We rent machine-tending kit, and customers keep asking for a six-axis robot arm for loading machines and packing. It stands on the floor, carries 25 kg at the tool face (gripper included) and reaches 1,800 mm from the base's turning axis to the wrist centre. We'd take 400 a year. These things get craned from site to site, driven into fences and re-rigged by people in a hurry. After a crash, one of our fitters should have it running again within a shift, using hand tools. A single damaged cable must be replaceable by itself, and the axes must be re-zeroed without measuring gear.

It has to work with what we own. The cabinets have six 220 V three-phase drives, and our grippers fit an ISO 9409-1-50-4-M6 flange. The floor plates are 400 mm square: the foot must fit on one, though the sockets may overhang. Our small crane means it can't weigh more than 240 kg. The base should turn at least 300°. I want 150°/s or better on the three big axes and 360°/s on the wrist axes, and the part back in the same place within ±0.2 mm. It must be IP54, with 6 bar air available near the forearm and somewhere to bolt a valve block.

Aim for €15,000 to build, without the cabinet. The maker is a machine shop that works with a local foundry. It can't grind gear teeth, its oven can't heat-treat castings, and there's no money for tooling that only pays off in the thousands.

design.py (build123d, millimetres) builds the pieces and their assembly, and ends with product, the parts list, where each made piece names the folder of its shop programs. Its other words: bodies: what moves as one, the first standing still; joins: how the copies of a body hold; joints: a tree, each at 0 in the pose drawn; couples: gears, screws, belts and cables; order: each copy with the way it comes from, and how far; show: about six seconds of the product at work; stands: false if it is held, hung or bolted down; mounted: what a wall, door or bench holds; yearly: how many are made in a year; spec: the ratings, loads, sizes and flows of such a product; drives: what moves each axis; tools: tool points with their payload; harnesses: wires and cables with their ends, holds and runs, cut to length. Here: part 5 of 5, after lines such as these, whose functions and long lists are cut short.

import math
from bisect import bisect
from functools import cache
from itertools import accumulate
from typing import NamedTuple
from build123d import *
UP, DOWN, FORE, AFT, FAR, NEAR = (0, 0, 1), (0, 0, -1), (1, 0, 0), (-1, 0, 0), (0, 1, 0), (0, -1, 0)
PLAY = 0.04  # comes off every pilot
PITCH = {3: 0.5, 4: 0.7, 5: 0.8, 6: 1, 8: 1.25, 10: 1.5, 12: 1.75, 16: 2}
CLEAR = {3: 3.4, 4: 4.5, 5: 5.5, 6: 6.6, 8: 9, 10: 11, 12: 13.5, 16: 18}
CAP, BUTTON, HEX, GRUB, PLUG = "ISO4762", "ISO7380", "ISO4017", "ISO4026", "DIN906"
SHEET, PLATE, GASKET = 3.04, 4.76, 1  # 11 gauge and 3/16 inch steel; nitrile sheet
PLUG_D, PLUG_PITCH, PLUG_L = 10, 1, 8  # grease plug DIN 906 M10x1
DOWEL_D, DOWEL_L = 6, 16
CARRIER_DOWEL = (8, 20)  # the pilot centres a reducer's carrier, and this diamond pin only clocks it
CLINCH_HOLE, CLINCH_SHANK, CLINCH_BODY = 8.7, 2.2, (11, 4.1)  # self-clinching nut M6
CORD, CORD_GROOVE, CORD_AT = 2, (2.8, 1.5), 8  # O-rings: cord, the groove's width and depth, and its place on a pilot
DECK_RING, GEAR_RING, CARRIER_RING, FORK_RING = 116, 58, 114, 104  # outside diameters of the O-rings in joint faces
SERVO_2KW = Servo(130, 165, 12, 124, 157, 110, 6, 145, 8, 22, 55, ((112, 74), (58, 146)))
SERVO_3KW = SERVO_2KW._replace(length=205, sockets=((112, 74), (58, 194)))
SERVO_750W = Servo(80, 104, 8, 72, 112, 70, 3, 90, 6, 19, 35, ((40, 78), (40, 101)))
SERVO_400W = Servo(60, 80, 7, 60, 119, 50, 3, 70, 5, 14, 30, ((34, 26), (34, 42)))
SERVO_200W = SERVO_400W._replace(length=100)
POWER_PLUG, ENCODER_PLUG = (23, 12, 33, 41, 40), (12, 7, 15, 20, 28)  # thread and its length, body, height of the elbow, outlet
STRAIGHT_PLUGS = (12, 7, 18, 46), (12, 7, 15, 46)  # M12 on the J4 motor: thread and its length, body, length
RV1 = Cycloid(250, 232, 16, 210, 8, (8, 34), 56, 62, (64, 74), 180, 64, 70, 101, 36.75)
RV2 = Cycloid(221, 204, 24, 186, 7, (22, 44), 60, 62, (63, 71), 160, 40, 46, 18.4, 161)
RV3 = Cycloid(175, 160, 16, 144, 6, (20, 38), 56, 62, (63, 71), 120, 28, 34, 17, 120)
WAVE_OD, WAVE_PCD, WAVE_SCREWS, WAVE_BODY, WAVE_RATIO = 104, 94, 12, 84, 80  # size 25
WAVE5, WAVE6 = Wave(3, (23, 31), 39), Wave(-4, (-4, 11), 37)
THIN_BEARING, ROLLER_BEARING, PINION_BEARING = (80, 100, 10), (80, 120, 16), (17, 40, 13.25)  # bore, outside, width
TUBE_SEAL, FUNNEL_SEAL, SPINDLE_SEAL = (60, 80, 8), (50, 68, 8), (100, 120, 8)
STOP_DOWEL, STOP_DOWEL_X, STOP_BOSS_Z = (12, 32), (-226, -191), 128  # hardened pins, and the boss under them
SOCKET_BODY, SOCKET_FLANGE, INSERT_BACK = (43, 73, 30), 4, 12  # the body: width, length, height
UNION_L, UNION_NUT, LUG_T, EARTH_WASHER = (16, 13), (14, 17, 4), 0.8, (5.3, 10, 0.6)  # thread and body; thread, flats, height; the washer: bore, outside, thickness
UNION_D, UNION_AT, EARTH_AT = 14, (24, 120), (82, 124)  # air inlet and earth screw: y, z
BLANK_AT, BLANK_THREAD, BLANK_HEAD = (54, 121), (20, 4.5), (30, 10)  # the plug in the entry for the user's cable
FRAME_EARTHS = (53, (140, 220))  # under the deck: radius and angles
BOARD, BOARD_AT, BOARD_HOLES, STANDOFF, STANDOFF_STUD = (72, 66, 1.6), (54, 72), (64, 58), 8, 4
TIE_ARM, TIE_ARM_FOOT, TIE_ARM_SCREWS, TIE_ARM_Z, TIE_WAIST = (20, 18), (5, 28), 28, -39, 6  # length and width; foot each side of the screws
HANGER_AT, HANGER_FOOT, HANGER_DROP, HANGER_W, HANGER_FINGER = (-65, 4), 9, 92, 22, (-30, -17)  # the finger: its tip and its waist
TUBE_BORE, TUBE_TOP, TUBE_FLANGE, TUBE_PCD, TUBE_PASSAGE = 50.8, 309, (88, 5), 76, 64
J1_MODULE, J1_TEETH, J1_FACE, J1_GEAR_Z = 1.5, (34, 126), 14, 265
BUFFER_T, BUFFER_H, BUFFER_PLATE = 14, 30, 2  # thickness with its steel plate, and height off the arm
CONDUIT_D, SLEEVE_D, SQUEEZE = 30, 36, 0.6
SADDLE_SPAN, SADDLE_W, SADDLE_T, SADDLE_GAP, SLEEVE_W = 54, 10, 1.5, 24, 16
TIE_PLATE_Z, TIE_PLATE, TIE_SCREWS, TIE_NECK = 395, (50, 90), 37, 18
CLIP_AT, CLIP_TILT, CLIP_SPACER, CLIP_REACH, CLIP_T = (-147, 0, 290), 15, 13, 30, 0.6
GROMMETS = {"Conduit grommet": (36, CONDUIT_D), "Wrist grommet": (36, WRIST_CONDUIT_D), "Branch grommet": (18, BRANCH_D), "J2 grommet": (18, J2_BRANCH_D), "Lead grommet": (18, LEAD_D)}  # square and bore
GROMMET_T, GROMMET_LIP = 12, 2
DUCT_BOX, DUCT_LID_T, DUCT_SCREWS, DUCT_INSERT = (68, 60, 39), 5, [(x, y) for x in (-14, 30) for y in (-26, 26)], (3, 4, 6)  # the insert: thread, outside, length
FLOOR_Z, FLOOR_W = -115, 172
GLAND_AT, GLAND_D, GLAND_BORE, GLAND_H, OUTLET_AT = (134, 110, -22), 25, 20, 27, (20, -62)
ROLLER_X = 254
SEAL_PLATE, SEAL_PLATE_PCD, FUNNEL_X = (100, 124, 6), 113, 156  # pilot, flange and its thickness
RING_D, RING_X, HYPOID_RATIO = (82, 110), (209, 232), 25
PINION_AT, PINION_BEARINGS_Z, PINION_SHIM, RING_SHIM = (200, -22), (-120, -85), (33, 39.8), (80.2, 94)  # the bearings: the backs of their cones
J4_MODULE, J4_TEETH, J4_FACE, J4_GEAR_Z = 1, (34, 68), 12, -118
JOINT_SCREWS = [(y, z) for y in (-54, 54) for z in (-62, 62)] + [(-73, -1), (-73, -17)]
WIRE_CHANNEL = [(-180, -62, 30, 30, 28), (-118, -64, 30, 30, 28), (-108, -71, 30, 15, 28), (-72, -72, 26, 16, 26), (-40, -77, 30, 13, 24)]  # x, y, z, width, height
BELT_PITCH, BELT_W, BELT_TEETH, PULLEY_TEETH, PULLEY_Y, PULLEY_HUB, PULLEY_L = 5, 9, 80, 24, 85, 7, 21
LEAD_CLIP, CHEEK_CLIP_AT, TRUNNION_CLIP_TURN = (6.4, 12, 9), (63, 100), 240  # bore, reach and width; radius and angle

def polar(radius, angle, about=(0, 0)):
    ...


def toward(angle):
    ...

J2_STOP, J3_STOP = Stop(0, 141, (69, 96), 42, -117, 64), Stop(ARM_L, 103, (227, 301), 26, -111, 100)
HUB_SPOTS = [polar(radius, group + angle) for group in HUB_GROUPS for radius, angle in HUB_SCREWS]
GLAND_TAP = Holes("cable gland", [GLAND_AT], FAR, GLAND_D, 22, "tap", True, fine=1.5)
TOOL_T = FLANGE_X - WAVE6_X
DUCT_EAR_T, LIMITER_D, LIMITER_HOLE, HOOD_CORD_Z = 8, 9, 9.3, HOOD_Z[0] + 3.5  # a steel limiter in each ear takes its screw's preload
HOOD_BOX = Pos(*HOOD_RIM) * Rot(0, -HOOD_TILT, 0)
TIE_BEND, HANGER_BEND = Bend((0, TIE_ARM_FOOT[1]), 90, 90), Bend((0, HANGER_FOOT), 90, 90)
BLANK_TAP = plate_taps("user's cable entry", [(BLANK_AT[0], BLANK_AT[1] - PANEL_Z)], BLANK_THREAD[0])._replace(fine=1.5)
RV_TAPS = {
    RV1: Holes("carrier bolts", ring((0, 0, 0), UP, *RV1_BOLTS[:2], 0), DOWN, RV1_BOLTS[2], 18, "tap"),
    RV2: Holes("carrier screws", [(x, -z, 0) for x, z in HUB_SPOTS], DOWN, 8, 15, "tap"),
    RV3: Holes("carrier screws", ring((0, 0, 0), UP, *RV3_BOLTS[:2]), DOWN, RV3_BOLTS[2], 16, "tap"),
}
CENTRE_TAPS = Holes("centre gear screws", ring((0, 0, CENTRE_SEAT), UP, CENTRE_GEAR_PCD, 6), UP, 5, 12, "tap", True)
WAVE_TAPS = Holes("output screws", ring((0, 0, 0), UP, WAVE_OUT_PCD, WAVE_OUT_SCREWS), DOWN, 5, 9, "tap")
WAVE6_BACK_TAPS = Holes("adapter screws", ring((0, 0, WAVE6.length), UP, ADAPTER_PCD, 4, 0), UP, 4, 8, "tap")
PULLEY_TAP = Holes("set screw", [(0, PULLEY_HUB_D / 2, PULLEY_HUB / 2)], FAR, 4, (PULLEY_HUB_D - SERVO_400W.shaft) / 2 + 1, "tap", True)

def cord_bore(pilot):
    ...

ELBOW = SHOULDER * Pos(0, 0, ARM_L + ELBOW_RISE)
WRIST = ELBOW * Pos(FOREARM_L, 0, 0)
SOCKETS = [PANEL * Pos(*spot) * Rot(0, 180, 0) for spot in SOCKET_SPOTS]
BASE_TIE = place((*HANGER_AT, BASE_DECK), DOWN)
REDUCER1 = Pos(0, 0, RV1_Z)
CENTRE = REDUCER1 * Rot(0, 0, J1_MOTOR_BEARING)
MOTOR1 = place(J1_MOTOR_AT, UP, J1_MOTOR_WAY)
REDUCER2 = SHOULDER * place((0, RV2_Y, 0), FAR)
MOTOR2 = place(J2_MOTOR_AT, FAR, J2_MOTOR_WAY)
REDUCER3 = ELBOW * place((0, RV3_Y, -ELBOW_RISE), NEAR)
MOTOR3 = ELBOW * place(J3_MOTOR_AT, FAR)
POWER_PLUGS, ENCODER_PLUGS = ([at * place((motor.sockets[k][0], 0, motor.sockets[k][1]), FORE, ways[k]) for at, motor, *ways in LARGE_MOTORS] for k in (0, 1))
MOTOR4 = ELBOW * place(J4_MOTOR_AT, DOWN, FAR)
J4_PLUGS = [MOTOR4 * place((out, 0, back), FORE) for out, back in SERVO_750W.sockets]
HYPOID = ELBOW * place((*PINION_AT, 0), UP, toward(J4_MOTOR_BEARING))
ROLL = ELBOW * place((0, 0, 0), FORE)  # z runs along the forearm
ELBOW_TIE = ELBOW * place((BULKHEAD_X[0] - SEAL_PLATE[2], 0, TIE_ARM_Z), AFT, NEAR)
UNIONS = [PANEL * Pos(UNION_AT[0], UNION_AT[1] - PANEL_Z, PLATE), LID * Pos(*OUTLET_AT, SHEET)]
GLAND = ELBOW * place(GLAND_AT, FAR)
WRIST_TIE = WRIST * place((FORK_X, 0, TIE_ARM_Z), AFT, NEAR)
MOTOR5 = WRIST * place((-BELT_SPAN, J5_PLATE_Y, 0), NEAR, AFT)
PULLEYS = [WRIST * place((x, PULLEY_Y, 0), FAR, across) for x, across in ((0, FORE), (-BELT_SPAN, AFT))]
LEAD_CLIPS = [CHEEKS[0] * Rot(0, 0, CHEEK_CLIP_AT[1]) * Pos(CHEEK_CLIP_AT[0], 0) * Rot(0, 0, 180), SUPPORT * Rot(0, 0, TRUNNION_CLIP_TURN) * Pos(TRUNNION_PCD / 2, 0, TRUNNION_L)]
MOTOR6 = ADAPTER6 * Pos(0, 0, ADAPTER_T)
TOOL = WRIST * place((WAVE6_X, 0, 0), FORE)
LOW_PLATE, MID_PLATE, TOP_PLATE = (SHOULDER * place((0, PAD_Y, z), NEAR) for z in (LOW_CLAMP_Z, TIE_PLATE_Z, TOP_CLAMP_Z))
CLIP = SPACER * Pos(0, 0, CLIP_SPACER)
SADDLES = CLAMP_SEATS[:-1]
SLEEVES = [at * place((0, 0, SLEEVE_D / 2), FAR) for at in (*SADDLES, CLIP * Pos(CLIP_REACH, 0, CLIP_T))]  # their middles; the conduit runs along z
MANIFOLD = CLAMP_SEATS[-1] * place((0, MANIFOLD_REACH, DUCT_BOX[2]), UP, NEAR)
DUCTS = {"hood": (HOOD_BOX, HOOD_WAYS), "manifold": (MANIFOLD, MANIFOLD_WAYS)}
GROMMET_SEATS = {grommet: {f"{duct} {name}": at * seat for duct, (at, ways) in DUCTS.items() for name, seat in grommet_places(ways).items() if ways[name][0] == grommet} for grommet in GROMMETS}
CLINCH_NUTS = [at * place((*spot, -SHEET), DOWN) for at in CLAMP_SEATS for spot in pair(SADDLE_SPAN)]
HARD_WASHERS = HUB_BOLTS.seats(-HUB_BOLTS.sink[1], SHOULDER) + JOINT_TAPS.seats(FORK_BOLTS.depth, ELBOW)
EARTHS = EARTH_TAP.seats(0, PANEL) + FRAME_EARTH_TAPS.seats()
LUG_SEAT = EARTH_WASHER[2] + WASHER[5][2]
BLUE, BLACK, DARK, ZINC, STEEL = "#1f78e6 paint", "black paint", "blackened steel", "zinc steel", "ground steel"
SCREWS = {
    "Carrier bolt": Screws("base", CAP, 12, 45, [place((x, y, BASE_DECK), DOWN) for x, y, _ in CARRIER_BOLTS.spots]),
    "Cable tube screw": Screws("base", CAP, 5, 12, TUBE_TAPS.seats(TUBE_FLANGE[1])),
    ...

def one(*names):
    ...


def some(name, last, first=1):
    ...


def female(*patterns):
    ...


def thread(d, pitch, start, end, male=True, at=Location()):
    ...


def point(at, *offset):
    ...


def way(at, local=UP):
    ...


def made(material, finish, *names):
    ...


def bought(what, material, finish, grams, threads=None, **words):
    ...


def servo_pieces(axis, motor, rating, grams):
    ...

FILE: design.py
def cycloid_pieces(axis, rv, rating, grams):
    what = f"cycloidal reducer, {rv.od} mm flange, {rating}, {rv.ratio:g} to 1, with main bearings and input gear"
    case, carrier, bearing, disc, crank, gear = grams
    return {f"{axis} reducer case": bought(what, "steel", BLUE, case), f"{axis} reducer carrier": bought(what, "steel", BLUE, carrier, female(RV_TAPS[rv])),
            f"{axis} reducer seal": bought(what, "rubber FKM", "black rubber", 30), f"{axis} main bearing": bought(what, "bearing steel", STEEL, bearing),
            f"{axis} cycloid disc": bought(what, "bearing steel", STEEL, disc), f"{axis} eccentric shaft": bought(what, "steel", DARK, crank),
            f"{axis} input gear": bought(what, "steel", DARK, gear, female(CENTRE_TAPS) * (rv == RV1))}


def wave_pieces(axis, wave, kind):
    what = f"strain wave reducer, size 25 unit, {WAVE_OD} mm flange, with crossed roller bearing and {kind}, {WAVE_RATIO} to 1, 63 N m"
    return {f"{axis} circular spline": bought(what, "steel", DARK, 850, female(WAVE6_BACK_TAPS) * (wave == WAVE6)),
            f"{axis} flexspline": bought(what, "steel", DARK, 360, female(WAVE_TAPS)), f"{axis} wave generator": bought(what, "steel", STEEL, 270)}


def bearing_pieces(name, what, outer, inner):
    return {f"{name} bearing outer ring": bought(what, "bearing steel", STEEL, outer), f"{name} bearing inner ring": bought(what, "bearing steel", STEEL, inner)}


def seal_piece(size, grams):
    return bought("rotary shaft seal {} x {} x {}, type A, nbr".format(*size), "rubber NBR", "black rubber", grams)


def screw_piece(screws):
    if screws.standard == PLUG:
        return bought("taper screw plug DIN906 M10x1, steel, hexagon socket 5", "steel", screws.finish, 4, [thread(PLUG_D, PLUG_PITCH, 0, -PLUG_L)])
    return {"bought": f"{screws.standard} M{screws.d}x{screws.length}", "finish": screws.finish}


def servo(axis):
    return one(f"{axis} motor", f"{axis} brake", f"{axis} encoder")


def case_side(axis):
    return one(f"{axis} reducer case", f"{axis} reducer seal") + some(f"{axis} main bearing", 2)


def carrier_side(axis):
    return one(f"{axis} reducer carrier") + some(f"{axis} cycloid disc", 2) + some(f"{axis} eccentric shaft", 3)


def rings(name, k=1):
    return [f"{name} bearing outer ring-{k}", f"{name} bearing inner ring-{k}"]


def wave_unit(axis):
    return one(f"{axis} circular spline", f"{axis} flexspline", f"{axis} wave generator")


def put(copies, come=None, travel=0, **words):
    return {"put": [copies] if isinstance(copies, str) else copies, **({"from": list(come), "travel": travel} if come else {}), **words}


def screwed(*names):
    """A step for each direction from which these screws go in."""
    steps = []
    for name in names:
        ways = [way(seat) for seat in SCREWS[name].seats]
        steps += [put([f"{name}-{k}" for k, other in enumerate(ways, 1) if other == come], come, SCREWS[name].length + 2) for i, come in enumerate(ways) if come not in ways[:i]]
    return steps


def group(name, *steps):
    return {"group": name, "steps": list(steps)}


def motor_group(axis, *steps):
    return group(f"{axis} drive", put(servo(axis) + one(f"{axis} rotor")), *steps)


def reducer_group(axis, *steps):
    return group(f"{axis} reducer", put(case_side(axis) + carrier_side(axis)), stretched(f"{axis} case O-ring-1"), *steps)


def stretched(copy):
    return put(copy, in_place="opened")


def nuts_of(bracket):
    return [copy for k, name in enumerate(SADDLE_BRACKETS, 1) if name == bracket for copy in some("Clinch nut", 2 * k, 2 * k - 1)]


def grommets_of(duct):
    """Hold and copy of a duct's grommets, the lowest first."""
    copies = {hold: f"{grommet}-{k}" for grommet, seats in GROMMET_SEATS.items() for k, hold in enumerate(seats, 1)}
    return {f"{duct} {name}": copies[f"{duct} {name}"] for name in DUCTS[duct][1]}


def duct_fittings(k, duct):
    return [*some("Duct insert", k * len(DUCT_SCREWS), (k - 1) * len(DUCT_SCREWS) + 1), *grommets_of(duct).values(), f"Duct gasket-{k}", f"Duct lid-{k}"]


def closed(k, duct):
    """The steps that shut a duct over the harness."""
    return [*[put(copy, way(DUCTS[duct][0]), DUCT_BOX[2]) for copy in duct_fittings(k, duct)[len(DUCT_SCREWS):]], *screwed(f"{duct.title()} lid screw")]


def bracket_group(bracket):
    seats = dict(zip(some("Clinch nut", len(CLINCH_NUTS)), CLINCH_NUTS))
    return group(bracket.lower(), put(one(bracket)), *[put(nut, way(seats[nut]), 5) for nut in nuts_of(bracket)])


def hinge(name, on, moves, at, axis, *limits):
    return {"name": name, "type": "hinge", "on": on, "moves": moves, "at": point(at), "axis": list(axis), **({"range": list(limits)} if limits else {})}


def drive(axis, rated, peak, speed):
    return {"joint": axis, "by": one(f"{axis} motor", f"{axis} rotor"), "rated": rated, "peak": peak, "speed": speed, "brake": True}


def through_unit(follows, driver, ratio, *between):
    return {"follows": follows, "drive": driver, "ratio": ratio, "between": one(*between), "unit": True}


SADDLE_BRACKETS = 2 * ["Side bracket"] + 2 * ["Lower clamp plate"] + 2 * ["Upper clamp plate"] + 3 * ["Nose bracket"]
BRACKETS = list(dict.fromkeys(SADDLE_BRACKETS))
HUB_WASHERS, FORK_WASHERS = some("Hard washer", len(HUB_SPOTS)), some("Hard washer", len(HARD_WASHERS), len(HUB_SPOTS) + 1)

# The cycloid discs and eccentric shafts ride with their carrier, and the main bearings with their case
BODIES = {
    "base": one("Base"),
    "turret": one("Turret", "Stop pin", "Cable tube seal", "Cable hood", "Hood O-ring", "J1 case O-ring", "J2 case O-ring", "Side bracket", "Clip spacer", "Conduit clip") + case_side("J1") + case_side("J2") + servo("J1") + servo("J2")
    + ["Thin bearing outer ring-2", "Clamp sleeve-9", *some("Motor O-ring", 2), *some("Power plug", 2), *some("Encoder plug", 2), *some("Clinch nut", 4), *some("Saddle", 2), *some("Clamp sleeve", 2)]
    + some("Limiter", 2) + some("Duct washer", 2) + duct_fittings(1, "hood"),
    "J1 input": one("J1 input gear", "Centre gear") + some("Thin bearing inner ring", 2),
    "J1 rotor": one("J1 rotor", "J1 pinion", "End washer"),
    "J2 rotor": one("J2 rotor", "J2 input gear"),
    "upper arm": one("Upper arm", "Gear room O-ring", "J3 case O-ring", "Lower clamp plate", "Tie plate", "Upper clamp plate") + carrier_side("J2") + case_side("J3")
    + some("Buffer", 2) + some("J3 buffer", 2) + HUB_WASHERS + one("Carrier dowel") + some("Core plug", 3) + some("Clinch nut", 12, 5) + some("Saddle", 6, 3) + some("Clamp sleeve", 6, 3),
    "elbow": one("Elbow housing", "Rear cover", "Rear gasket", "Cable gland", "Gear case", "Roller bearing outer ring", "Retainer", "Retainer O-ring", "Spindle seal", "Bulkhead seal", "Nose bracket")
    + one("Load ring", "Carrier O-ring", "Seal plate", "Seal plate O-ring", "Tie arm", "Conduit manifold", "J4 power plug", "J4 encoder plug") + ["Carrier dowel-2"]
    + carrier_side("J3") + servo("J3") + servo("J4") + ["Motor O-ring-3", "Power plug-3", "Encoder plug-3", "Air union-2", "Union nut-2"] + some("Limiter", 4, 3) + some("Duct washer", 4, 3)
    + one("Dowel", "Diamond pin") + some("Pinion bearing outer ring", 2) + some("Pinion shim", 2) + some("Gear room O-ring", 3, 2) + some("Clinch nut", 18, 13) + some("Saddle", 8, 7) + some("Clamp sleeve", 8, 7) + duct_fittings(2, "manifold"),
    "J3 rotor": one("J3 rotor", "J3 input gear"),
    "J4 input": one("Hypoid pinion", "J4 wheel") + some("Pinion bearing inner ring", 2),
    "J4 rotor": one("J4 rotor", "J4 pinion"),
    "forearm": one("Forearm tube", "Fork", "Spindle", "Hypoid ring gear", "Roller bearing inner ring", "Cable funnel", "Cable liner", "Cable cover", "Cable cover gasket", "Belt cover", "Belt cover gasket",
                   "Motor plate", "Tension block", "Lock nut", "Belt", "J5 circular spline", "Ring gear shim", "Fork O-ring", "Lead clip") + servo("J5") + ["Tie arm-2", "Thin bearing outer ring-3", "Dowel-2", *some("Diamond pin", 3, 2), *some("Washer", 4), *FORK_WASHERS],
    "J5 input": one("J5 wave generator", "Plain pulley"),
    "J5 rotor": one("J5 rotor", "Pulley"),
    "wrist": one("Wrist body", "Trunnion", "J5 flexspline", "Motor adapter", "J6 circular spline") + servo("J6") + ["Thin bearing inner ring-3", "Lead clip-2"],
    "J6 rotor": one("J6 rotor", "J6 wave generator"),
    "flange": one("Tool flange", "J6 flexspline"),
}

# The base stands on an open trestle, so that its underside can be reached.
# Every screw and plug goes in with locking compound, which also seals its thread, and the faces of gear case, spindle and wrist reducers get flange sealant; neither is drawn
ORDER = [
    put("Base-1"), put("Deck O-ring-1", UP, 15), put(some("Stop dowel", 2), UP, 20), put("Stop block-1", UP, 25), *screwed("Stop block screw", "J1 outlet plug"),
    # Both bearings are pressed onto the input gear on the bench, by their inner rings; the lower one is then a push fit in the carrier.
    group("input gear", put("J1 input gear-1"), put(rings("Thin"), DOWN, 15), put("Centre gear-1", UP, 40), *screwed("Centre gear screw"), put(rings("Thin", 2), UP, 15)),
    reducer_group("J1", put("@input gear", UP, 30)),
    group("turret", put("Turret-1"), put("Cable tube seal-1", DOWN, 120), put("@J1 reducer", DOWN, 120), *screwed("J1 case screw", "Turret grease plug"), put("Stop pin-1", DOWN, 70), *screwed("Stop pin set screw")),
    put("@turret", UP, 40), *screwed("Carrier bolt"),
    group("cable tube", put("Cable tube-1"), stretched("Cable tube O-ring-1")), put("@cable tube", DOWN, 330), *screwed("Cable tube screw"),
    put(["Tie hanger-1", *some("Earth lock washer", 3, 2)], DOWN, 140), put(some("Earth washer", 3, 2), DOWN, 140), *screwed("Base tie screw"),
    group("hood", put("Cable hood-1"), stretched("Hood O-ring-1"), put(some("Limiter", 2), FAR, 10), put(some("Duct insert", 4), way(HOOD_BOX), 10)),
    put("@hood", path=[[0, 0, 9], [-34, 0, 17], [-12, 0, 9], [-15, 0, 50], [0, 0, 200]]), put(some("Duct washer", 2), FAR, 20), *screwed("Hood screw"),
    motor_group("J1", stretched("Motor O-ring-1"), put("J1 pinion-1", DOWN, 50), put("End washer-1", DOWN, 10), *screwed("J1 end screw")),
    put("@J1 drive", UP, 80), *screwed("J1 motor screw"),

    reducer_group("J2"), put("@J2 reducer", NEAR, 70), *screwed("J2 case screw"),
    motor_group("J2", stretched("Motor O-ring-2"), put("J2 input gear-1", NEAR, 50), *screwed("J2 end screw")),
    put("@J2 drive", FAR, 80), *screwed("J2 motor screw"),
    reducer_group("J3"),
    group("upper arm", put("Upper arm-1"), put(some("Core plug", 2), FAR, 12), put("Core plug-3", NEAR, 12), put(some("Buffer", 2) + some("J3 buffer", 2), FAR, 35), *screwed("Buffer screw"),
          put(one("Gear room O-ring", "Carrier dowel"), FAR, 20),
          put("@J3 reducer", FAR, 40), *screwed("J3 case screw", "J3 grease plug", "J2 outlet plug", "Vent plug")),
    put("@upper arm", NEAR, 60), put(HUB_WASHERS, NEAR, 40), *screwed("J2 carrier screw"),

    group("elbow", put("Elbow housing-1"), put("Cable gland-1", FAR, 15), put(one("Dowel", "Diamond pin"), DOWN, 12), put(["Gear room O-ring-2", "Carrier O-ring-1", "Carrier dowel-2"], NEAR, 50), *screwed("Grease outlet plug")),
    put("@elbow", FAR, 40), put("Load ring-1", FAR, 75), *screwed("J3 carrier screw"),
    motor_group("J3", stretched("Motor O-ring-3"), put("J3 input gear-1", NEAR, 50), *screwed("J3 end screw")),
    put("@J3 drive", FAR, 170), *screwed("J3 motor screw"),

    # The shims are peeled to the mounting distances that are etched on the hypoid pair. Cups and spindle are slip fits, so the mesh is tried and corrected before the forearm goes on.
    group("hypoid pinion", put("Hypoid pinion-1"), put(rings("Pinion", 2), UP, 55), put("Pinion shim-2", UP, 45), put("J4 wheel-1", DOWN, 30), put(rings("Pinion"), DOWN, 15)),
    group("gear case", put("Gear case-1"), put("Pinion shim-1", UP, 30), put("@hypoid pinion", UP, 30), put("Gear room O-ring-3", DOWN, 10)),
    put("@gear case", DOWN, 90), *screwed("Gear case screw", "J4 grease plug"),
    group("retainer", put("Retainer-1"), put("Spindle seal-1", FORE, 15), put("Retainer O-ring-1", AFT, 10)),
    group("spindle", put("Spindle-1"), put("Cable funnel-1", AFT, 30), put(rings("Roller"), AFT, 125), put("Ring gear shim-1", AFT, 110), put("Hypoid ring gear-1", AFT, 110), *screwed("Ring gear screw")),
    put("@spindle", FORE, 125), put("@retainer", FORE, 35), *screwed("Retainer screw"),
    group("forearm tube", put("Forearm tube-1"), put("Diamond pin-3", AFT, 20), put(["Dowel-2", "Diamond pin-2"], FORE, 12), put("Fork O-ring-1", FORE, 12)),
    put("Cable liner-1", FORE, 40), put("@forearm tube", FORE, 55), *screwed("Spindle screw"),
    group("seal plate", put("Seal plate-1"), put("Bulkhead seal-1", AFT, 15), stretched("Seal plate O-ring-1")), put("@seal plate", AFT, 90), *screwed("Seal plate screw"),
    motor_group("J4", put("J4 pinion-1", UP, 30), *screwed("J4 pinion set screw")),
    put("@J4 drive", DOWN, 45), *screwed("J4 motor screw"),

    motor_group("J5", put("Motor plate-1", FAR, 35), *screwed("J5 motor screw"), put("Pulley-1", FAR, 25), *screwed("Motor pulley set screw")),
    group("tensioner", put("Tension block-1"), *screwed("Jack screw"), put("Lock nut-1", AFT, 25)),
    group("J5 reducer", put(wave_unit("J5")), put("Plain pulley-1", FAR, 25), *screwed("Reducer pulley set screw")),
    group("J6 drive", put(wave_unit("J6")), put("Motor adapter-1", AFT, 10), *screwed("Adapter screw"), put(servo("J6") + one("J6 rotor"), AFT, 35), *screwed("J6 motor screw", "J6 end screw")),
    group("wrist", put("Fork-1"), put("Tie arm-2", AFT, 10), *screwed("Wrist tie screw"), put("Wrist body-1", path=[[0, 2, 0], [180, 0, 0]]),
          put("@J5 reducer", FAR, 50), *screwed("J5 reducer screw", "J5 output screw"), put(rings("Thin", 3), NEAR, 35), put("Trunnion-1", NEAR, 40), *screwed("Trunnion screw"),
          put("@J6 drive", FORE, 160), *screwed("J6 reducer screw"), put("Tool flange-1", FORE, 10), *screwed("Tool flange screw"),
          put("@J5 drive", FAR, 140), put(some("Washer", 4), FAR, 15), *screwed("Motor plate screw"), put("@tensioner", FAR, 25), *screwed("Tension block screw"),
          put("Belt-1", in_place="wound"),  # looped round the motor's pulley, then slid onto the plain one
          put(some("Lead clip", 2), NEAR, 25), *screwed("Cheek clip screw", "Trunnion clip screw")),

    *map(bracket_group, BRACKETS), *[put(copy, NEAR, 10) for copy in ("@side bracket", "@lower clamp plate", "Tie plate-1", "@upper clamp plate")], put("@nose bracket", DOWN, 30),
    *screwed("Side bracket screw", "Clamp plate screw", "Nose bracket screw"),
    group("connector plate", put("Connector plate-1"), put(some("Socket gasket", 2), AFT, 10), put(["Socket housing-1", "Socket insert-1"], AFT, 20), put(["Socket housing-2", "Socket insert-2"], AFT, 20), *screwed("Socket screw"),
          put(some("Standoff", 4), FORE, 10), put(one("Battery board", "Earth lock washer"), FORE, 10), put("Earth washer-1", FORE, 10), *screwed("Board screw", "Earth screw"),
          put("Air union-1", FORE, 20), put(one("Union nut", "Blanking plug"), AFT, 20)),
    group("manifold", put("Conduit manifold-1"), put(some("Duct insert", 8, 5), way(MANIFOLD), 10), put(some("Limiter", 4, 3), way(MANIFOLD), 10)),
    put("@manifold", way(MANIFOLD), 40), put(some("Duct washer", 4, 3), way(MANIFOLD), 40), *screwed("Manifold screw", "Frame earth screw"),
    *closed(1, "hood"), *closed(2, "manifold"),
    put("Connector gasket-1", AFT, 10), put("@connector plate", AFT, 60), *screwed("Connector plate screw"),
    put("@wrist", FORE, 40), *[put(copy, path=[[4, 0, 0], [0, math.copysign(60, y), 0]]) for copy, (y, _) in zip(FORK_WASHERS, JOINT_SCREWS)],
    *[put(f"Fork screw-{k}", path=[[62, 0, 0], [0, math.copysign(60, y), 0]]) for k, (y, _) in enumerate(JOINT_SCREWS, 1)],
    put("Tie arm-1", AFT, 70), *screwed("Elbow tie screw"),
    *[stretched(copy) for copy in some("Clamp sleeve", len(SLEEVES))],
    *[put(f"Saddle-{k}", way(at), 40) for k, at in enumerate(SADDLES, 1)], put("Clip spacer-1", way(CLIP), 10), put("Conduit clip-1", way(CLIP), 50),
    *screwed("Clip screw", "Turret saddle screw", "Arm saddle screw", "Elbow saddle screw"),
    *[put(f"{name} plug-{k}", way(at), 15) for name, plugs in (("Power", POWER_PLUGS), ("Encoder", ENCODER_PLUGS)) for k, at in enumerate(plugs, 1)],
    put(one("J4 power plug", "J4 encoder plug"), FAR, 15),
    group("rear cover", put("Rear cover-1"), put("Air union-2", FORE, 20), put("Union nut-2", AFT, 20)),
    put("Rear gasket-1", AFT, 20), put("@rear cover", AFT, 20), *screwed("Rear cover screw"),
    *screwed("Zero hole screw"), put("Cable cover gasket-1", NEAR, 10), put("Cable cover-1", NEAR, 10), put("Belt cover gasket-1", FAR, 25), put("Belt cover-1", FAR, 25), *screwed("Cable cover screw", "Belt cover screw"),
    put("Floor gasket-1", DOWN, 15), put("Floor cover-1", DOWN, 15), *screwed("Floor cover screw"),
]

# Supply, all from the controller cabinet, whose stop circuit takes the power off the six drivers and off the brakes:
#   motors    six driver outputs, 3 x 220 V; J1 9 A, J2 16 A, J3 9 A, J4 4 A, J5 2.6 A, J6 1.6 A, three times that for seconds; power socket to each motor's power plug
#   brakes    six switched outputs, 24 V, 0.9 A on the large motors and 0.4 A on the small; power socket to the same plugs
#   encoders  5 V, 0.15 A each, and a serial pair to each driver; signal socket to each encoder plug, in two twisted pairs whose screen has a contact at every plug;
#             the supply pair is 0.34 mm2 in the arm and 0.25 mm2 in the wrist, and loses 0.1 V to J6 when warm
#   back-up   3.6 V, 0.1 mA each, from the battery board to the same plugs
#   earth     one leading earth terminal of the power socket to the base casting, and from there to the connector plate; the other through a welded splice to each motor's frame
#   sockets   power: a module of 20 contacts 16 A 500 V, one of 17 contacts 10 A 160 V, two earth terminals; signal: three modules of 12 contacts 10 A 250 V
#   air       6 bar, from the union in the connector plate to the one in the elbow's rear cover
# The arm harness is made and tested on the bench with its conduits and motor plugs. With both lids off, its socket modules are lowered one by one through hood and J1 tube and clip into their frames;
#   its branches are laid into the open hood and manifold, and only the two wrist housings go on afterwards, behind the gland.
# The wrist harness is fitted to the wrist on the bench; its two plugs pass the spindle and meet the arm harness behind the elbow's rear cover.
PHASES = {1: ("AWG16", 9), 2: ("AWG12", 16), 3: ("AWG16", 9), 4: ("AWG20", 4), 5: ("AWG22", 2.6), 6: ("AWG22", 1.6)}
ENCODER_CORES = [("5V", "red", 0.15), ("0V", "black", 0.15), ("SD+", "blue", 0.02), ("SD-", "violet", 0.02), ("SCREEN", "grey", 0)]
BACKUP_CORES = [("VBAT", "pink"), ("GND", "brown")]
MOTOR_PINS, ENCODER_PINS, WRIST_AXES = 6, len(ENCODER_CORES) + len(BACKUP_CORES), (5, 6)
CONDUIT = "conduit 22"


def sealed_plug(axis, copy, by, at, out):
    return {"on": f"J{axis} motor-1", "drawn": copy, "by": by, "at": at, "out": out, "keyed": "axis label"}


def angled_plug(axis, name, plugs, sizes, by):
    at = plugs[axis - 1]
    return sealed_plug(axis, f"{name}-{axis}", by, point(at, sizes[4], 0, sizes[3]), way(at, FORE))


def wrist_plug(axis, at, socket, by):
    return {"on": f"J{axis} motor-1", "by": by, "at": point(at, socket[0], 0, socket[1]), "out": way(at, FORE), "row": way(at)}


def inline_plugs(out, other):
    return {name: {"body": "elbow", "by": by, "at": point(ELBOW, *at), "out": out, "row": FORE, "mates": f"{other}.{name}", "fitted_in_place": other == "Wrist harness"} for name, (by, at) in INLINE_PLUGS.items()}


def base_socket(k, contacts, amps):
    return {"on": f"Socket housing-{k}", "drawn": f"Socket insert-{k}", "by": f"heavy-duty {contacts}", "at": point(SOCKETS[k - 1], 0, 0, -INSERT_BACK), "out": FORE, "amps": amps, "keyed": "coding pins", "fitted_in_place": True}


def earth_lug(screw, seat, out):
    return {"on": screw, "by": "ring M5", "at": point(seat, 0, 0, LUG_SEAT), "out": out, "row": way(seat)}


def clamp(k):
    return {"by": f"Clamp sleeve-{k}", "at": point(SLEEVES[k - 1]), "along": way(SLEEVES[k - 1])}


def entries(duct):
    seats = {hold: at for holds in GROMMET_SEATS.values() for hold, at in holds.items()}
    return {hold: {"by": copy, "at": point(seats[hold]), "along": way(seats[hold])} for hold, copy in grommets_of(duct).items()}


def arm_tie(k, at):
    waist = at * TIE_BEND.fold * Pos(*TIE_BEND.beyond(TIE_ARM[0] / 2), -4.5)
    return {"tie": f"Tie arm-{k}", "at": point(waist), "along": way(waist, FAR)}


def clipped(k):
    bore, reach, _ = LEAD_CLIP
    return {"by": f"Lead clip-{k}", "at": point(LEAD_CLIPS[k - 1], reach, 0, bore / 2 + CLIP_T), "along": way(LEAD_CLIPS[k - 1], FAR)}


def covered(cover, *via):
    return {"via": list(via), "cover": cover}


def pins(end, count, block=0):
    return [f"{end}.{block * count + pin}" for pin in range(1, count + 1)]


def arm_pins(axis, kind):
    """Where the arm harness ends for a motor ("m") or an encoder ("e")."""
    count = MOTOR_PINS if kind == "m" else ENCODER_PINS
    return pins(f"wrist {kind}", count, WRIST_AXES.index(axis)) if axis in WRIST_AXES else pins(f"{kind}{axis}", count)


def motor_wires(axis, starts, ends, earth):
    size, amps = PHASES[axis]
    brake, pair_size = 0.9 if axis < 4 else 0.4, "AWG24" if axis in WRIST_AXES else "AWG22"
    rows = [("U", size, "brown", amps), ("V", size, "black", amps), ("W", size, "grey", amps), ("PE", earth, "green-yellow", 0), ("BRAKE+", pair_size, "orange", brake), ("BRAKE-", pair_size, "white", brake)]
    return [[net if net == "PE" else f"J{axis} {net}", start, end, f"{gauge} PTFE flex {colour}", load] for (net, gauge, colour, load), start, end in zip(rows, starts, ends)]


def power_pins(axis):
    return [*pins("power", 3, axis - 1), "earth splice.1", *pins("power", 2, 9 + axis)]


def backup_wires(starts, ends):
    return [[net, start, end, f"AWG26 flex {colour}", 0.001] for (net, colour), start, end in zip(BACKUP_CORES, starts[-2:], ends[-2:])]


def encoder_cable(axis, starts, ends, supply, data, d):
    """supply, data: the two pairs' sections."""
    (first, _), (last, _) = starts[0].split("."), ends[0].split(".")
    sizes = [supply, supply, data, data, data]
    return {"kind": f"2x2x{data} screened robot cable, FEP, with drain wire and a heavier supply pair", "d": d, "from": first, "to": last,
            "cores": [[f"J{axis} {net}", start.split(".")[1], end.split(".")[1], f"{colour} {mm2} mm2", amps] for (net, colour, amps), mm2, start, end in zip(ENCODER_CORES, sizes, starts, ends)]}


INLINE_PLUGS = {"wrist m": ("Mini-Fit 2x6", (132, -52, 12)), "wrist e": ("Micro-Fit 2x7", (132, -70, 12))}
WRIST_MOTORS = {5: (MOTOR5, SERVO_400W), 6: (MOTOR6, SERVO_200W)}
CHANNEL = [point(WRIST, x, y, z) for x, y, z, *_ in WIRE_CHANNEL[1:]]
COIL = [point(WRIST, x, y, z) for r, angle, y in ((48, 55, -93), (42, 0, -94), (37, -70, -94), (34, -140, -93), (33, -210, -91), (33, -280, -88), (36, -350, -84), (42, -420, -80)) for x, z in [polar(r, angle)]]  # winds and unwinds with J5
HARNESSES = [{
    "name": "Arm harness", "after": "Manifold screw-2",
    "ends": {
        "power": base_socket(1, 39, 16), "signal": base_socket(2, 36, 10), "cells": {"board": "Battery board-1", "ref": "J1"},
        "earth": earth_lug("Frame earth screw-2", EARTHS[2], toward(FRAME_EARTHS[1][1])), "earth splice": {"by": "splice", "at": [-165, -62, 45], "along": FORE},
        **{name: {"on": f"Air union-{k}", "by": "fitting", "at": point(at, 0, 0, UNION_L[1]), "out": FORE} for k, (name, at) in enumerate(zip(("air in", "air out"), UNIONS), 1)},
        **{f"m{axis}": angled_plug(axis, "Power plug", POWER_PLUGS, POWER_PLUG, "M23 6") for axis in (1, 2, 3)},
        **{f"e{axis}": angled_plug(axis, "Encoder plug", ENCODER_PLUGS, ENCODER_PLUG, "M12 8") for axis in (1, 2, 3)},
        **{end: sealed_plug(4, copy, by, point(at, 0, 0, sizes[3]), way(at))
           for end, copy, by, at, sizes in zip(("m4", "e4"), one("J4 power plug", "J4 encoder plug"), ("M12 power 6", "M12 8"), J4_PLUGS, STRAIGHT_PLUGS)},
        **inline_plugs(UP, "Wrist harness"),
    },
    "holds": {
        "base tie": {"tie": "Tie hanger-1", "at": point(BASE_TIE * HANGER_BEND.fold, HANGER_FINGER[1], HANGER_BEND.beyond(HANGER_DROP - HANGER_W / 2)[1], SHEET + 10), "along": FORE},
        "breakout": {"at": [0, 0, 375], "along": UP, "body": "turret"}, "power breakout": {"at": [-3, 2, 428], "along": [-0.57, 0.1, 0.82], "body": "turret"}, **entries("hood"),
        "clip": clamp(9), "side 1": clamp(1), "side 2": clamp(2), "low 1": clamp(3), "low 2": clamp(4),
        "arm tie": {"tie": "Tie plate-1", "at": point(MID_PLATE, 0, -TIE_NECK, SHEET + CONDUIT_D / 2), "along": UP},
        "top 1": clamp(5), "top 2": clamp(6), "nose 1": clamp(7), "nose 2": clamp(8),
        **entries("manifold"), "gland": {"by": "Cable gland-1", "at": point(GLAND, 0, 0, 18), "along": NEAR},
    },
    "runs": [
        covered("ties", "power", 260, [-200, -72, 92], [-150, -30, 70], "base tie"), covered("ties", "signal", 240, [-200, -14, 100], [-150, -5, 75], "base tie"),
        covered("ties", "cells", 240, [-190, 62, 50], [-145, 25, 45], "base tie"),
        covered("sleeve", "earth", 225, [-100, -62, 112], [-148, -40, 68], [-132, -14, 44], "base tie"), ["earth splice", 115, "base tie"], ["air in", 240, [-195, 45, 110], [-150, 25, 70], "base tie"],
        ["base tie", 490, [-40, 1, 52], [-6, 0, 90], [0, 0, 150], [0, 0, 300], "breakout"],  # loose and greased, so that each wire twists by itself
        ["breakout", 112, "hood e1"], ["breakout", 110, "hood e2"], ["breakout", 56, "power breakout"],
        *[["power breakout", length, f"hood {name}"] for name, length in (("arm", 54), ("m1", 60), ("m2", 34))],
        covered("conduit 8", "hood m1", 230, [-85, -35, 422], [-140, -56, 410], [-192, -30, 397], "m1"),
        covered("sleeve", "hood e1", 135, [-90, -17, 448], [-125, 5, 462], "e1"),
        covered("conduit 9", "hood m2", 365, [10, 62, 432], [22, 95, 395], [65, 135, 345], [104, 153, 328], [128, 131, 298], [142, 91, 298], "m2"),
        covered("sleeve", "hood e2", 310, [5, 60, 458], [14, 110, 425], [60, 175, 360], [105, 202, 360], "e2"),
        covered(CONDUIT, "hood arm", 205, [-88, 2, 418], [-135, -18, 370], "clip"),
        covered(CONDUIT, "clip", 235, [-188, -38, 252], [-168, -72, 212], [-124, -118, 208], "side 1", SADDLE_GAP, "side 2"),
        # The loops over J2 and J3 are long enough to keep a radius of two diameters at both ends of their travel
        covered(CONDUIT, "side 2", 522, [-60, -285, 275], [-35, -360, 340], [25, -370, 420], [80, -305, 440], "low 1", SADDLE_GAP, "low 2"),
        covered(CONDUIT, "low 2", 327, [100, -231, 600], "arm tie", 329, [91, -248, 1000], "top 1", SADDLE_GAP, "top 2"),
        covered(CONDUIT, "top 2", 570, [130, -290, 1245], [210, -335, 1262], [315, -305, 1295], [380, -190, 1342], "nose 1", SADDLE_GAP, "nose 2"),
        covered(CONDUIT, "nose 2", 250, [398, -40, 1348], [402, 30, 1322], [385, 88, 1312], "manifold tail"),
        *[["manifold tail", length, f"manifold {name}"] for name, length in (("wrist", 54), ("e3", 58), ("e4", 58), ("m3", 38), ("m4", 38))],
        covered("conduit 8", "manifold m3", 200, [325, 170, 1250], [295, 200, 1245], [258, 180, 1260], "m3"),
        covered("sleeve", "manifold e3", 185, [250, 200, 1288], [205, 232, 1272], [180, 215, 1266], "e3"),
        covered("conduit 8", "manifold m4", 104, [314, 142, 1255], [290, 142, 1233], "m4"),
        covered("sleeve", "manifold e4", 160, [274, 164, 1280], [271, 176, 1245], [277, 148, 1211], "e4"),
        covered("conduit 16", "manifold wrist", 235, [262, 185, 1332], [243, 212, 1380], [235, 190, 1428], "gland"),
        ["gland", 150, [236, 80, 1432], [240, 45, 1410], [228, 22, 1398], "air out"],
        covered("ties", "gland", 245, [232, 70, 1460], [232, 20, 1515], [232, -35, 1515], "wrist m"), covered("ties", "gland", 285, [238, 72, 1465], [238, 20, 1530], [234, -48, 1525], "wrist e"),
    ],
    "wires": [wire for axis in PHASES for wire in motor_wires(axis, power_pins(axis), arm_pins(axis, "m"), "AWG12" if axis == 2 else "AWG16") + backup_wires(pins("cells", 2, axis - 1), arm_pins(axis, "e"))]
    + [["PE", start, end, "AWG12 PTFE flex green-yellow"] for start, end in (("power.38", "earth splice.1"), ("power.39", "earth.1"))],
    "cables": [*[encoder_cable(axis, pins("signal", 6, axis - 1), arm_pins(axis, "e"), 0.34, 0.14, 4.2) for axis in PHASES], {"kind": "PU hose 6x4", "d": 6, "from": "air in", "to": "air out"}],
}, {
    "name": "Wrist harness", "after": "Belt-1",
    "ends": {
        **inline_plugs(DOWN, "Arm harness"),
        **{f"m{axis}": wrist_plug(axis, at, motor.sockets[0], "Micro-Fit 2x3") for axis, (at, motor) in WRIST_MOTORS.items()},
        **{f"e{axis}": wrist_plug(axis, at, motor.sockets[1], "Micro-Fit 2x4") for axis, (at, motor) in WRIST_MOTORS.items()},
    },
    "holds": {"elbow tie": arm_tie(1, ELBOW_TIE), "wrist tie": arm_tie(2, WRIST_TIE), "cheek": clipped(1), "trunnion": clipped(2)},
    "runs": [
        covered("sleeve", "wrist m", 130, [226, -48, 1432], [210, -25, 1438], [212, -5, 1456], "elbow tie"), covered("sleeve", "wrist e", 155, [228, -62, 1425], [210, -32, 1425], [208, -6, 1452], "elbow tie"),
        covered("sleeve", "elbow tie", 497, [300, 0, 1460], [420, 0, 1460], "wrist tie"),  # twists along the J4 axis; its sleeve runs on through both ties
        covered("sleeve", "wrist tie", 90, [758, 18, 1458], [778, 44, 1460], "m5"), covered("sleeve", "wrist tie", 80, [760, 14, 1462], "e5"),
        covered("sleeve", "wrist tie", 290, [760, -18, 1472], [812, -60, 1492], *CHANNEL, "cheek", 380, *COIL, "trunnion"),
        ["trunnion", 110, point(WRIST, -40, -79, -18), point(WRIST, -22, -77, 2), point(WRIST, 3, -58, 2), "m6"], ["trunnion", 120, point(WRIST, -42, -79, -14), point(WRIST, -28, -79, 14), point(WRIST, -10, -62, 8), "e6"],
    ],
    "wires": [wire for axis in WRIST_AXES for wire in motor_wires(axis, arm_pins(axis, "m"), pins(f"m{axis}", MOTOR_PINS), "AWG18") + backup_wires(arm_pins(axis, "e"), pins(f"e{axis}", ENCODER_PINS))],
    "cables": [encoder_cable(axis, arm_pins(axis, "e"), pins(f"e{axis}", ENCODER_PINS), 0.25, 0.08, 3.4) for axis in WRIST_AXES],
}, {
    "name": "Earth strap", "after": "Earth washer-1",
    "ends": {"plate": earth_lug("Earth screw-1", EARTHS[0], NEAR), "frame": earth_lug("Frame earth screw-1", EARTHS[1], toward(FRAME_EARTHS[1][0]))},
    "runs": [["plate", 280, [-232, 55, 118], [-180, 72, 95], [-110, 70, 112], "frame"]],
    "wires": [["PE", "plate.1", "frame.1", "AWG12 PTFE flex green-yellow"]],
}]

product = {
    "name": "Six-axis industrial robot arm, 25 kg, 1800 mm",
    "yearly": 400,
    "pieces": {
        **made("cast iron", BLUE, "Base"),
        **made("ductile iron", BLUE, "Turret"),
        **made("aluminium A356", BLUE, "Upper arm", "Elbow housing", "Gear case", "Forearm tube", "Fork", "Cable cover", "Belt cover", "Wrist body"),  # the links and the gear case are T6
        **made("case-hardening steel 16MnCr5", STEEL, "J1 pinion", "Centre gear", "J4 pinion", "J4 wheel"),
        **made("steel C45", DARK, "Tool flange", "Trunnion", "Tension block"),
        **made("steel C45", BLUE, "Spindle", "Retainer"),
        **made("structural steel S355", DARK, "Load ring"),
        **made("alloy steel 42CrMo4", DARK, "Stop pin"), **made("alloy steel 42CrMo4", BLUE, "Stop block"),
        **made("aluminium 6061-T6", "grey anodised aluminium", "Cable tube", "Cable funnel", "Seal plate", "Motor adapter"),
        **made("PA12", "black plastic", "Cable hood", "Conduit manifold", "Duct lid"),
        **made("acetal (POM)", "white plastic", "Cable liner"),
        **made("steel DC01", BLACK, "Side bracket", "Lower clamp plate", "Tie plate", "Upper clamp plate", "Nose bracket"),
        **made("steel DC01", BLUE, "Rear cover"),
        **made("steel DC01", ZINC, "Floor cover", "Tie arm", "Tie hanger"),
        **made("mild steel S235", ZINC, "Connector plate", "Motor plate"),
        **made("rubber NBR", "black rubber", "Connector gasket", "Floor gasket", "Rear gasket", "Cable cover gasket", "Belt cover gasket", "Duct gasket"),  # the screws squeeze them by a fifth
        **made("FR4", "green", "Battery board"),
        **servo_pieces("J1", SERVO_2KW, "2 kW 6.4 N m", 8600), **servo_pieces("J2", SERVO_3KW, "3 kW, 16 A winding, up to 5000 rpm, 9.6 N m", 11800), **servo_pieces("J3", SERVO_2KW, "2 kW 6.4 N m", 8600),
        **servo_pieces("J4", SERVO_750W, "750 W 2.4 N m", 2800), **servo_pieces("J5", SERVO_400W, "400 W 1.27 N m", 1600), **servo_pieces("J6", SERVO_200W, "200 W 0.64 N m", 1200),
        **cycloid_pieces("J1", RV1, "hollow, 980 N m", (5700, 6600, 410, 1390, 190, 1700)),
        **cycloid_pieces("J2", RV2, "1225 N m", (4200, 5600, 360, 1160, 360, 250)),
        **cycloid_pieces("J3", RV3, "600 N m", (2400, 3100, 270, 590, 220, 360)),
        **wave_pieces("J5", WAVE5, "input shaft"), **wave_pieces("J6", WAVE6, "keyed input hub, zero notch in the case"),
        "Hypoid ring gear": bought(f"hypoid reducer set, lapped pair, {HYPOID_RATIO} to 1, 85 N m", "steel", DARK, 1400),
        "Hypoid pinion": bought(f"hypoid reducer set, lapped pair, {HYPOID_RATIO} to 1, 85 N m", "steel", DARK, 220),
        **bearing_pieces("Thin", "thin section bearing 80 x 100 x 10, radial, C3, sealed", 70, 82),
        **bearing_pieces("Roller", "crossed roller bearing 80 x 120 x 16, split outer ring", 400, 300),
        **bearing_pieces("Pinion", "tapered roller bearing 30203, 17 x 40 x 13.25", 30, 48),
        "Cable tube seal": seal_piece(TUBE_SEAL, 39), "Bulkhead seal": seal_piece(FUNNEL_SEAL, 28), "Spindle seal": seal_piece(SPINDLE_SEAL, 60),
        **{f"{name} O-ring": {"bought": f"ORING {cord_bore(pilot)}x{CORD}"} for name, pilot in
           (("J1 case", RV1.body), ("J2 case", RV2.body), ("J3 case", RV3.body), ("Motor", SERVO_2KW.pilot), ("Cable tube", TUBE_SEAL[0]), ("Hood", TUBE_PASSAGE), ("Seal plate", SEAL_PLATE[0]))},
        **{f"{name} O-ring": {"bought": f"ORING {d - 2 * CORD}x{CORD}"} for name, d in (("Deck", DECK_RING), ("Gear room", GEAR_RING), ("Carrier", CARRIER_RING), ("Fork", FORK_RING))},
        "Retainer O-ring": {"bought": f"ORING {ROLLER_BEARING[1]}x{CORD}"},
        "Pulley": bought(f"timing pulley HTD 5M, {PULLEY_TEETH} teeth, 9 mm belt, two flanges, bore 14, keyway", "aluminium", "aluminium", 45, female(PULLEY_TAP)),
        "Plain pulley": bought(f"timing pulley HTD 5M, {PULLEY_TEETH} teeth, 9 mm belt, no flanges, bore 14, keyway", "aluminium", "aluminium", 38, female(PULLEY_TAP)),
        "Belt": bought(f"timing belt HTD 5M, {BELT_W} wide, endless, {BELT_TEETH} teeth", "rubber", "black rubber", 14, flexible=True),
        "Power plug": bought("angled M23 servo power plug, 6 poles, 28 A 630 V", "zinc", BLACK, 150, [thread(POWER_PLUG[0], 1, 0, POWER_PLUG[1], False)]),
        "Encoder plug": bought("angled screened M12 plug, 8 poles", "zinc", "nickel", 35, [thread(ENCODER_PLUG[0], 1, 0, ENCODER_PLUG[1], False)]),
        "J4 power plug": bought("straight M12 power plug, M-coded, 6 poles, 8 A 630 V, IP67", "zinc", BLACK, 45, [thread(STRAIGHT_PLUGS[0][0], 1, 0, STRAIGHT_PLUGS[0][1], False)]),
        "J4 encoder plug": bought("straight screened M12 plug, 8 poles, IP67", "zinc", "nickel", 30, [thread(STRAIGHT_PLUGS[1][0], 1, 0, STRAIGHT_PLUGS[1][1], False)]),
        "Blanking plug": bought("hexagon blanking plug M20 x 1.5 with seal, nylon", "PA6", "light grey plastic", 9, [thread(BLANK_THREAD[0], BLANK_TAP.pitch, 0, -BLANK_THREAD[1])]),
        "Socket housing": bought("heavy-duty bulkhead socket, size 10B, two latches, modular crimp insert", "aluminium", BLACK, 130),
        "Socket insert": bought("heavy-duty bulkhead socket, size 10B, two latches, modular crimp insert", "PC", "light grey plastic", 70),
        "Socket gasket": bought("flange gasket for a size 10B housing, nbr", "rubber NBR", "black rubber", 2),
        "Air union": bought("push-in bulkhead union M14x1, 6 mm tube, 10 bar", "brass", "nickel", 25, [thread(UNION_D, 1, 0, -UNION_L[0])]),
        "Union nut": bought("panel nut M14x1", "brass", "nickel", 4, [thread(UNION_D, 1, 0, UNION_NUT[2], False)]),
        "Cable gland": bought("straight conduit gland M25 x 1.5, for 21 mm corrugated conduit, nylon, IP66", "PA6", "black plastic", 12, [thread(GLAND_D, GLAND_TAP.pitch, 0, -10)]),
        "Standoff": bought("brass board pillar M3, 8 high, male and female", "brass", "brass", 1.8, [thread(3, 0.5, 0, -STANDOFF_STUD), thread(3, 0.5, STANDOFF, STANDOFF - 6, False)]),
        "Saddle": bought("two-hole pipe saddle 36 mm, M6", "steel", ZINC, 16),
        "Conduit clip": bought("P-clip 36 mm, band 12 x 0.6, steel, M6", "steel", ZINC, 10, flexible=True),
        "Lead clip": bought("P-clip 6.4 mm, band 9 x 0.6, plastic-coated steel, M4", "steel", BLACK, 2, flexible=True),
        "Clamp sleeve": bought("slit rubber clamp insert 30 x 36 x 16", "rubber EPDM", "black rubber", 6),
        **{name: bought(f"slit square cable entry grommet {size} x {size} x {GROMMET_T}, bore {bore}", "rubber EPDM", "black rubber", round((size ** 2 - math.pi * bore ** 2 / 4) * GROMMET_T * 0.0012, 1))
           for name, (size, bore) in GROMMETS.items()},
        "Duct insert": {"bought": f"INSERT M{DUCT_INSERT[0]}x{DUCT_INSERT[2]}"},
        "Clip spacer": bought("aluminium spacer 6.6 x 12 x 13", "aluminium", "aluminium", 3),
        **{name: bought(f"polyurethane block buffer {stop.width} x {BUFFER_H} x {BUFFER_T}, 92 Shore A, bonded to a steel plate, M5", "polyurethane", "black plastic", grams)
           for name, stop, grams in (("Buffer", J2_STOP, 35), ("J3 buffer", J3_STOP, 23))},
        "Core plug": bought("core plug DIN 443, 50 mm", "steel", BLUE, 33),
        "Hard washer": bought("hardened washer ISO 7092, 8.4 x 15 x 1.6, 300 HV", "steel", BLUE, 1.5),
        "Earth lock washer": bought("toothed lock washer DIN 6797 A M5", "steel", ZINC, 0.2),
        "End washer": bought("washer DIN 440 M8", "steel", ZINC, 13),
        "Dowel": {"bought": f"ISO2338 {DOWEL_D}x{DOWEL_L}"},
        **{name: bought(f"hardened diamond locating pin {d} x {length}, shank m6, head {d - PLAY:g}", "steel", STEEL, grams)
           for name, (d, length), grams in (("Carrier dowel", CARRIER_DOWEL, 6.2), ("Diamond pin", (DOWEL_D, DOWEL_L), 2.9))},
        "Stop dowel": bought("hardened dowel pin ISO 8734, {} m6 x {}".format(*STOP_DOWEL), "steel", STEEL, 21),
        "Clinch nut": bought("self-clinching nut M6 for 3 mm sheet, knurled", "steel", ZINC, 2.6, [thread(6, PITCH[6], -CLINCH_SHANK, CLINCH_BODY[1], False)]),
        "Pinion shim": bought("laminated peel shim {} x {}".format(*PINION_SHIM), "steel", STEEL, 1.5),

        "Ring gear shim": bought("laminated peel shim {} x {}".format(*RING_SHIM), "steel", STEEL, 7),
        "Washer": {"bought": "ISO7089 M4"}, "Earth washer": {"bought": "ISO7089 M5"}, "Duct washer": {"bought": "ISO7089 M6"},
        "Limiter": bought(f"steel compression limiter {CLEAR[6]} x {LIMITER_D} x {DUCT_EAR_T}", "steel", ZINC, 1.8),
        "Lock nut": {"bought": "ISO4032 M4"},
        **{name: screw_piece(screws) for name, screws in SCREWS.items()},
    },
    "bodies": {body: copies + [copy for name, screws in SCREWS.items() if screws.body == body for copy in some(name, len(screws.seats))] for body, copies in BODIES.items()},
    # Dowels and the thin bearings' outer rings are transition fits, kept in place by blind holes and by the balls
    "joins": [[a, b, "press"] for a, b in [
        ("Thin bearing outer ring-1", "J1 reducer carrier-1"), ("Thin bearing outer ring-2", "Turret-1"), ("Thin bearing outer ring-3", "Fork-1"),
        ("Thin bearing inner ring-1", "J1 input gear-1"), ("Thin bearing inner ring-2", "J1 input gear-1"), ("Thin bearing inner ring-3", "Trunnion-1"),
        *zip(some("Carrier dowel", 2), one("Upper arm", "Elbow housing")), *[(copy, "Hypoid pinion-1") for copy in some("Pinion bearing inner ring", 2)],
        one("Cable tube seal", "Turret"), one("Bulkhead seal", "Seal plate"), one("Spindle seal", "Retainer"), one("Cable funnel", "Spindle"),
        *zip(some("Duct insert", 8), 4 * one("Cable hood") + 4 * one("Conduit manifold")),
        *[(copy, "Base-1") for copy in some("Stop dowel", 2)], *[(nut, f"{bracket}-1") for bracket in BRACKETS for nut in nuts_of(bracket)],
        *[(copy, "Upper arm-1") for copy in some("Core plug", 3)], *[(copy, "Elbow housing-1") for copy in one("Dowel", "Diamond pin")], *[(copy, "Forearm tube-1") for copy in ["Dowel-2", *some("Diamond pin", 3, 2)]]]]
    + [[*both, "clamp"] for both in zip(some("Clamp sleeve", len(SLEEVES)), some("Saddle", len(SADDLES)) + one("Conduit clip"))],
    # The controller ends the ranges; the stops of J1 and J2 and the front one of J3 lie 1 to 3 degrees beyond, and the rear one of J3 at -193.
    # J5 has its full range with a bare flange, and is limited to suit the tool. The robot works inside a fenced cell.
    "joints": [
        hinge("J1", "base", "turret", REDUCER1, UP, -170, 170),
        hinge("J2", "turret", "upper arm", REDUCER2, FAR, -105, 155),
        hinge("J3", "upper arm", "elbow", REDUCER3, FAR, -150, 70),
        hinge("J4", "elbow", "forearm", ROLL * Pos(0, 0, ROLLER_X), FORE, -200, 200),
        hinge("J5", "forearm", "wrist", WRIST, FAR, -150, 150),
        hinge("J6", "wrist", "flange", TOOL, FORE, -455, 455),
        hinge("J1 input", "turret", "J1 input", CENTRE, UP),
        hinge("J1 rotor", "turret", "J1 rotor", MOTOR1, UP),
        hinge("J2 rotor", "turret", "J2 rotor", MOTOR2, FAR),
        hinge("J3 rotor", "elbow", "J3 rotor", MOTOR3, FAR),
        hinge("J4 input", "elbow", "J4 input", HYPOID * Pos(0, 0, FLOOR_Z), UP),
        hinge("J4 rotor", "elbow", "J4 rotor", MOTOR4, UP),
        hinge("J5 input", "forearm", "J5 input", PULLEYS[0], FAR),
        hinge("J5 rotor", "forearm", "J5 rotor", MOTOR5, FAR),
        hinge("J6 rotor", "wrist", "J6 rotor", MOTOR6, FORE),
    ],
    "couples": [
        through_unit("J1 input", "J1", -RV1.ratio, "J1 input gear", "J1 eccentric shaft"),
        {"follows": "J1 rotor", "drive": "J1 input", "ratio": -J1_TEETH[1] / J1_TEETH[0], "between": one("J1 pinion", "Centre gear")},
        through_unit("J2 rotor", "J2", RV2.ratio, "J2 input gear", "J2 eccentric shaft"),
        through_unit("J3 rotor", "J3", RV3.ratio, "J3 input gear", "J3 eccentric shaft"),
        through_unit("J4 input", "J4", HYPOID_RATIO, "Hypoid pinion", "Hypoid ring gear"),
        {"follows": "J4 rotor", "drive": "J4 input", "ratio": -J4_TEETH[1] / J4_TEETH[0], "between": one("J4 pinion", "J4 wheel")},
        through_unit("J5 input", "J5", -WAVE_RATIO, "J5 wave generator", "J5 flexspline"),
        {"follows": "J5 rotor", "drive": "J5 input", "between": one("Pulley", "Plain pulley"), "belt": "Belt-1"},
        through_unit("J6 rotor", "J6", -WAVE_RATIO, "J6 wave generator", "J6 flexspline"),
    ],
    # Motor torque x ratio x efficiency (0.7 to 0.85), or what the reducer bears if that is less
    "drives": [drive("J1", 690, 2070, 195), drive("J2", 1225, 3060, 180), drive("J3", 600, 1500, 210), drive("J4", 80, 200, 410), drive("J5", 63, 137, 410), drive("J6", 35, 105, 420)],
    "tools": [{"on": "Tool flange-1", "at": point(TOOL, 0, 0, TOOL_T), "payload_kg": 25}],
    "order": ORDER,
    "harnesses": HARNESSES,
    "show": [
        {"move": {"J1": -60, "J2": 35, "J3": 5, "J4": 0, "J5": 50, "J6": -60}, "seconds": 1.3},
        {"move": {"J1": -60, "J2": 48, "J3": 10, "J4": 0, "J5": 32, "J6": -60}, "seconds": 0.6},
        {"move": {"J1": -20, "J2": -15, "J3": 10, "J4": -90, "J5": 80, "J6": 120}, "seconds": 1.3},
        {"move": {"J1": 65, "J2": 25, "J3": -25, "J4": 110, "J5": -75, "J6": 400}, "seconds": 1.6},
        {"move": {"J1": 0, "J2": 0, "J3": 0, "J4": 0, "J5": 0, "J6": 0}, "seconds": 1.6},
    ],
    "stands": False,
    "mounted": ["Base-1"],
    "spec": {"grams": 215000, "volts": 220, "ip": 54, "mates": [["Tool flange-1", "PCD 50"]],  # the mass is an estimate
             "loads": [{"on": "Tool flange-1", "newtons": 500, "way": list(DOWN), "at": point(TOOL, 0, 0, TOOL_T)}]},  # the payload, lifted at 1 g
}
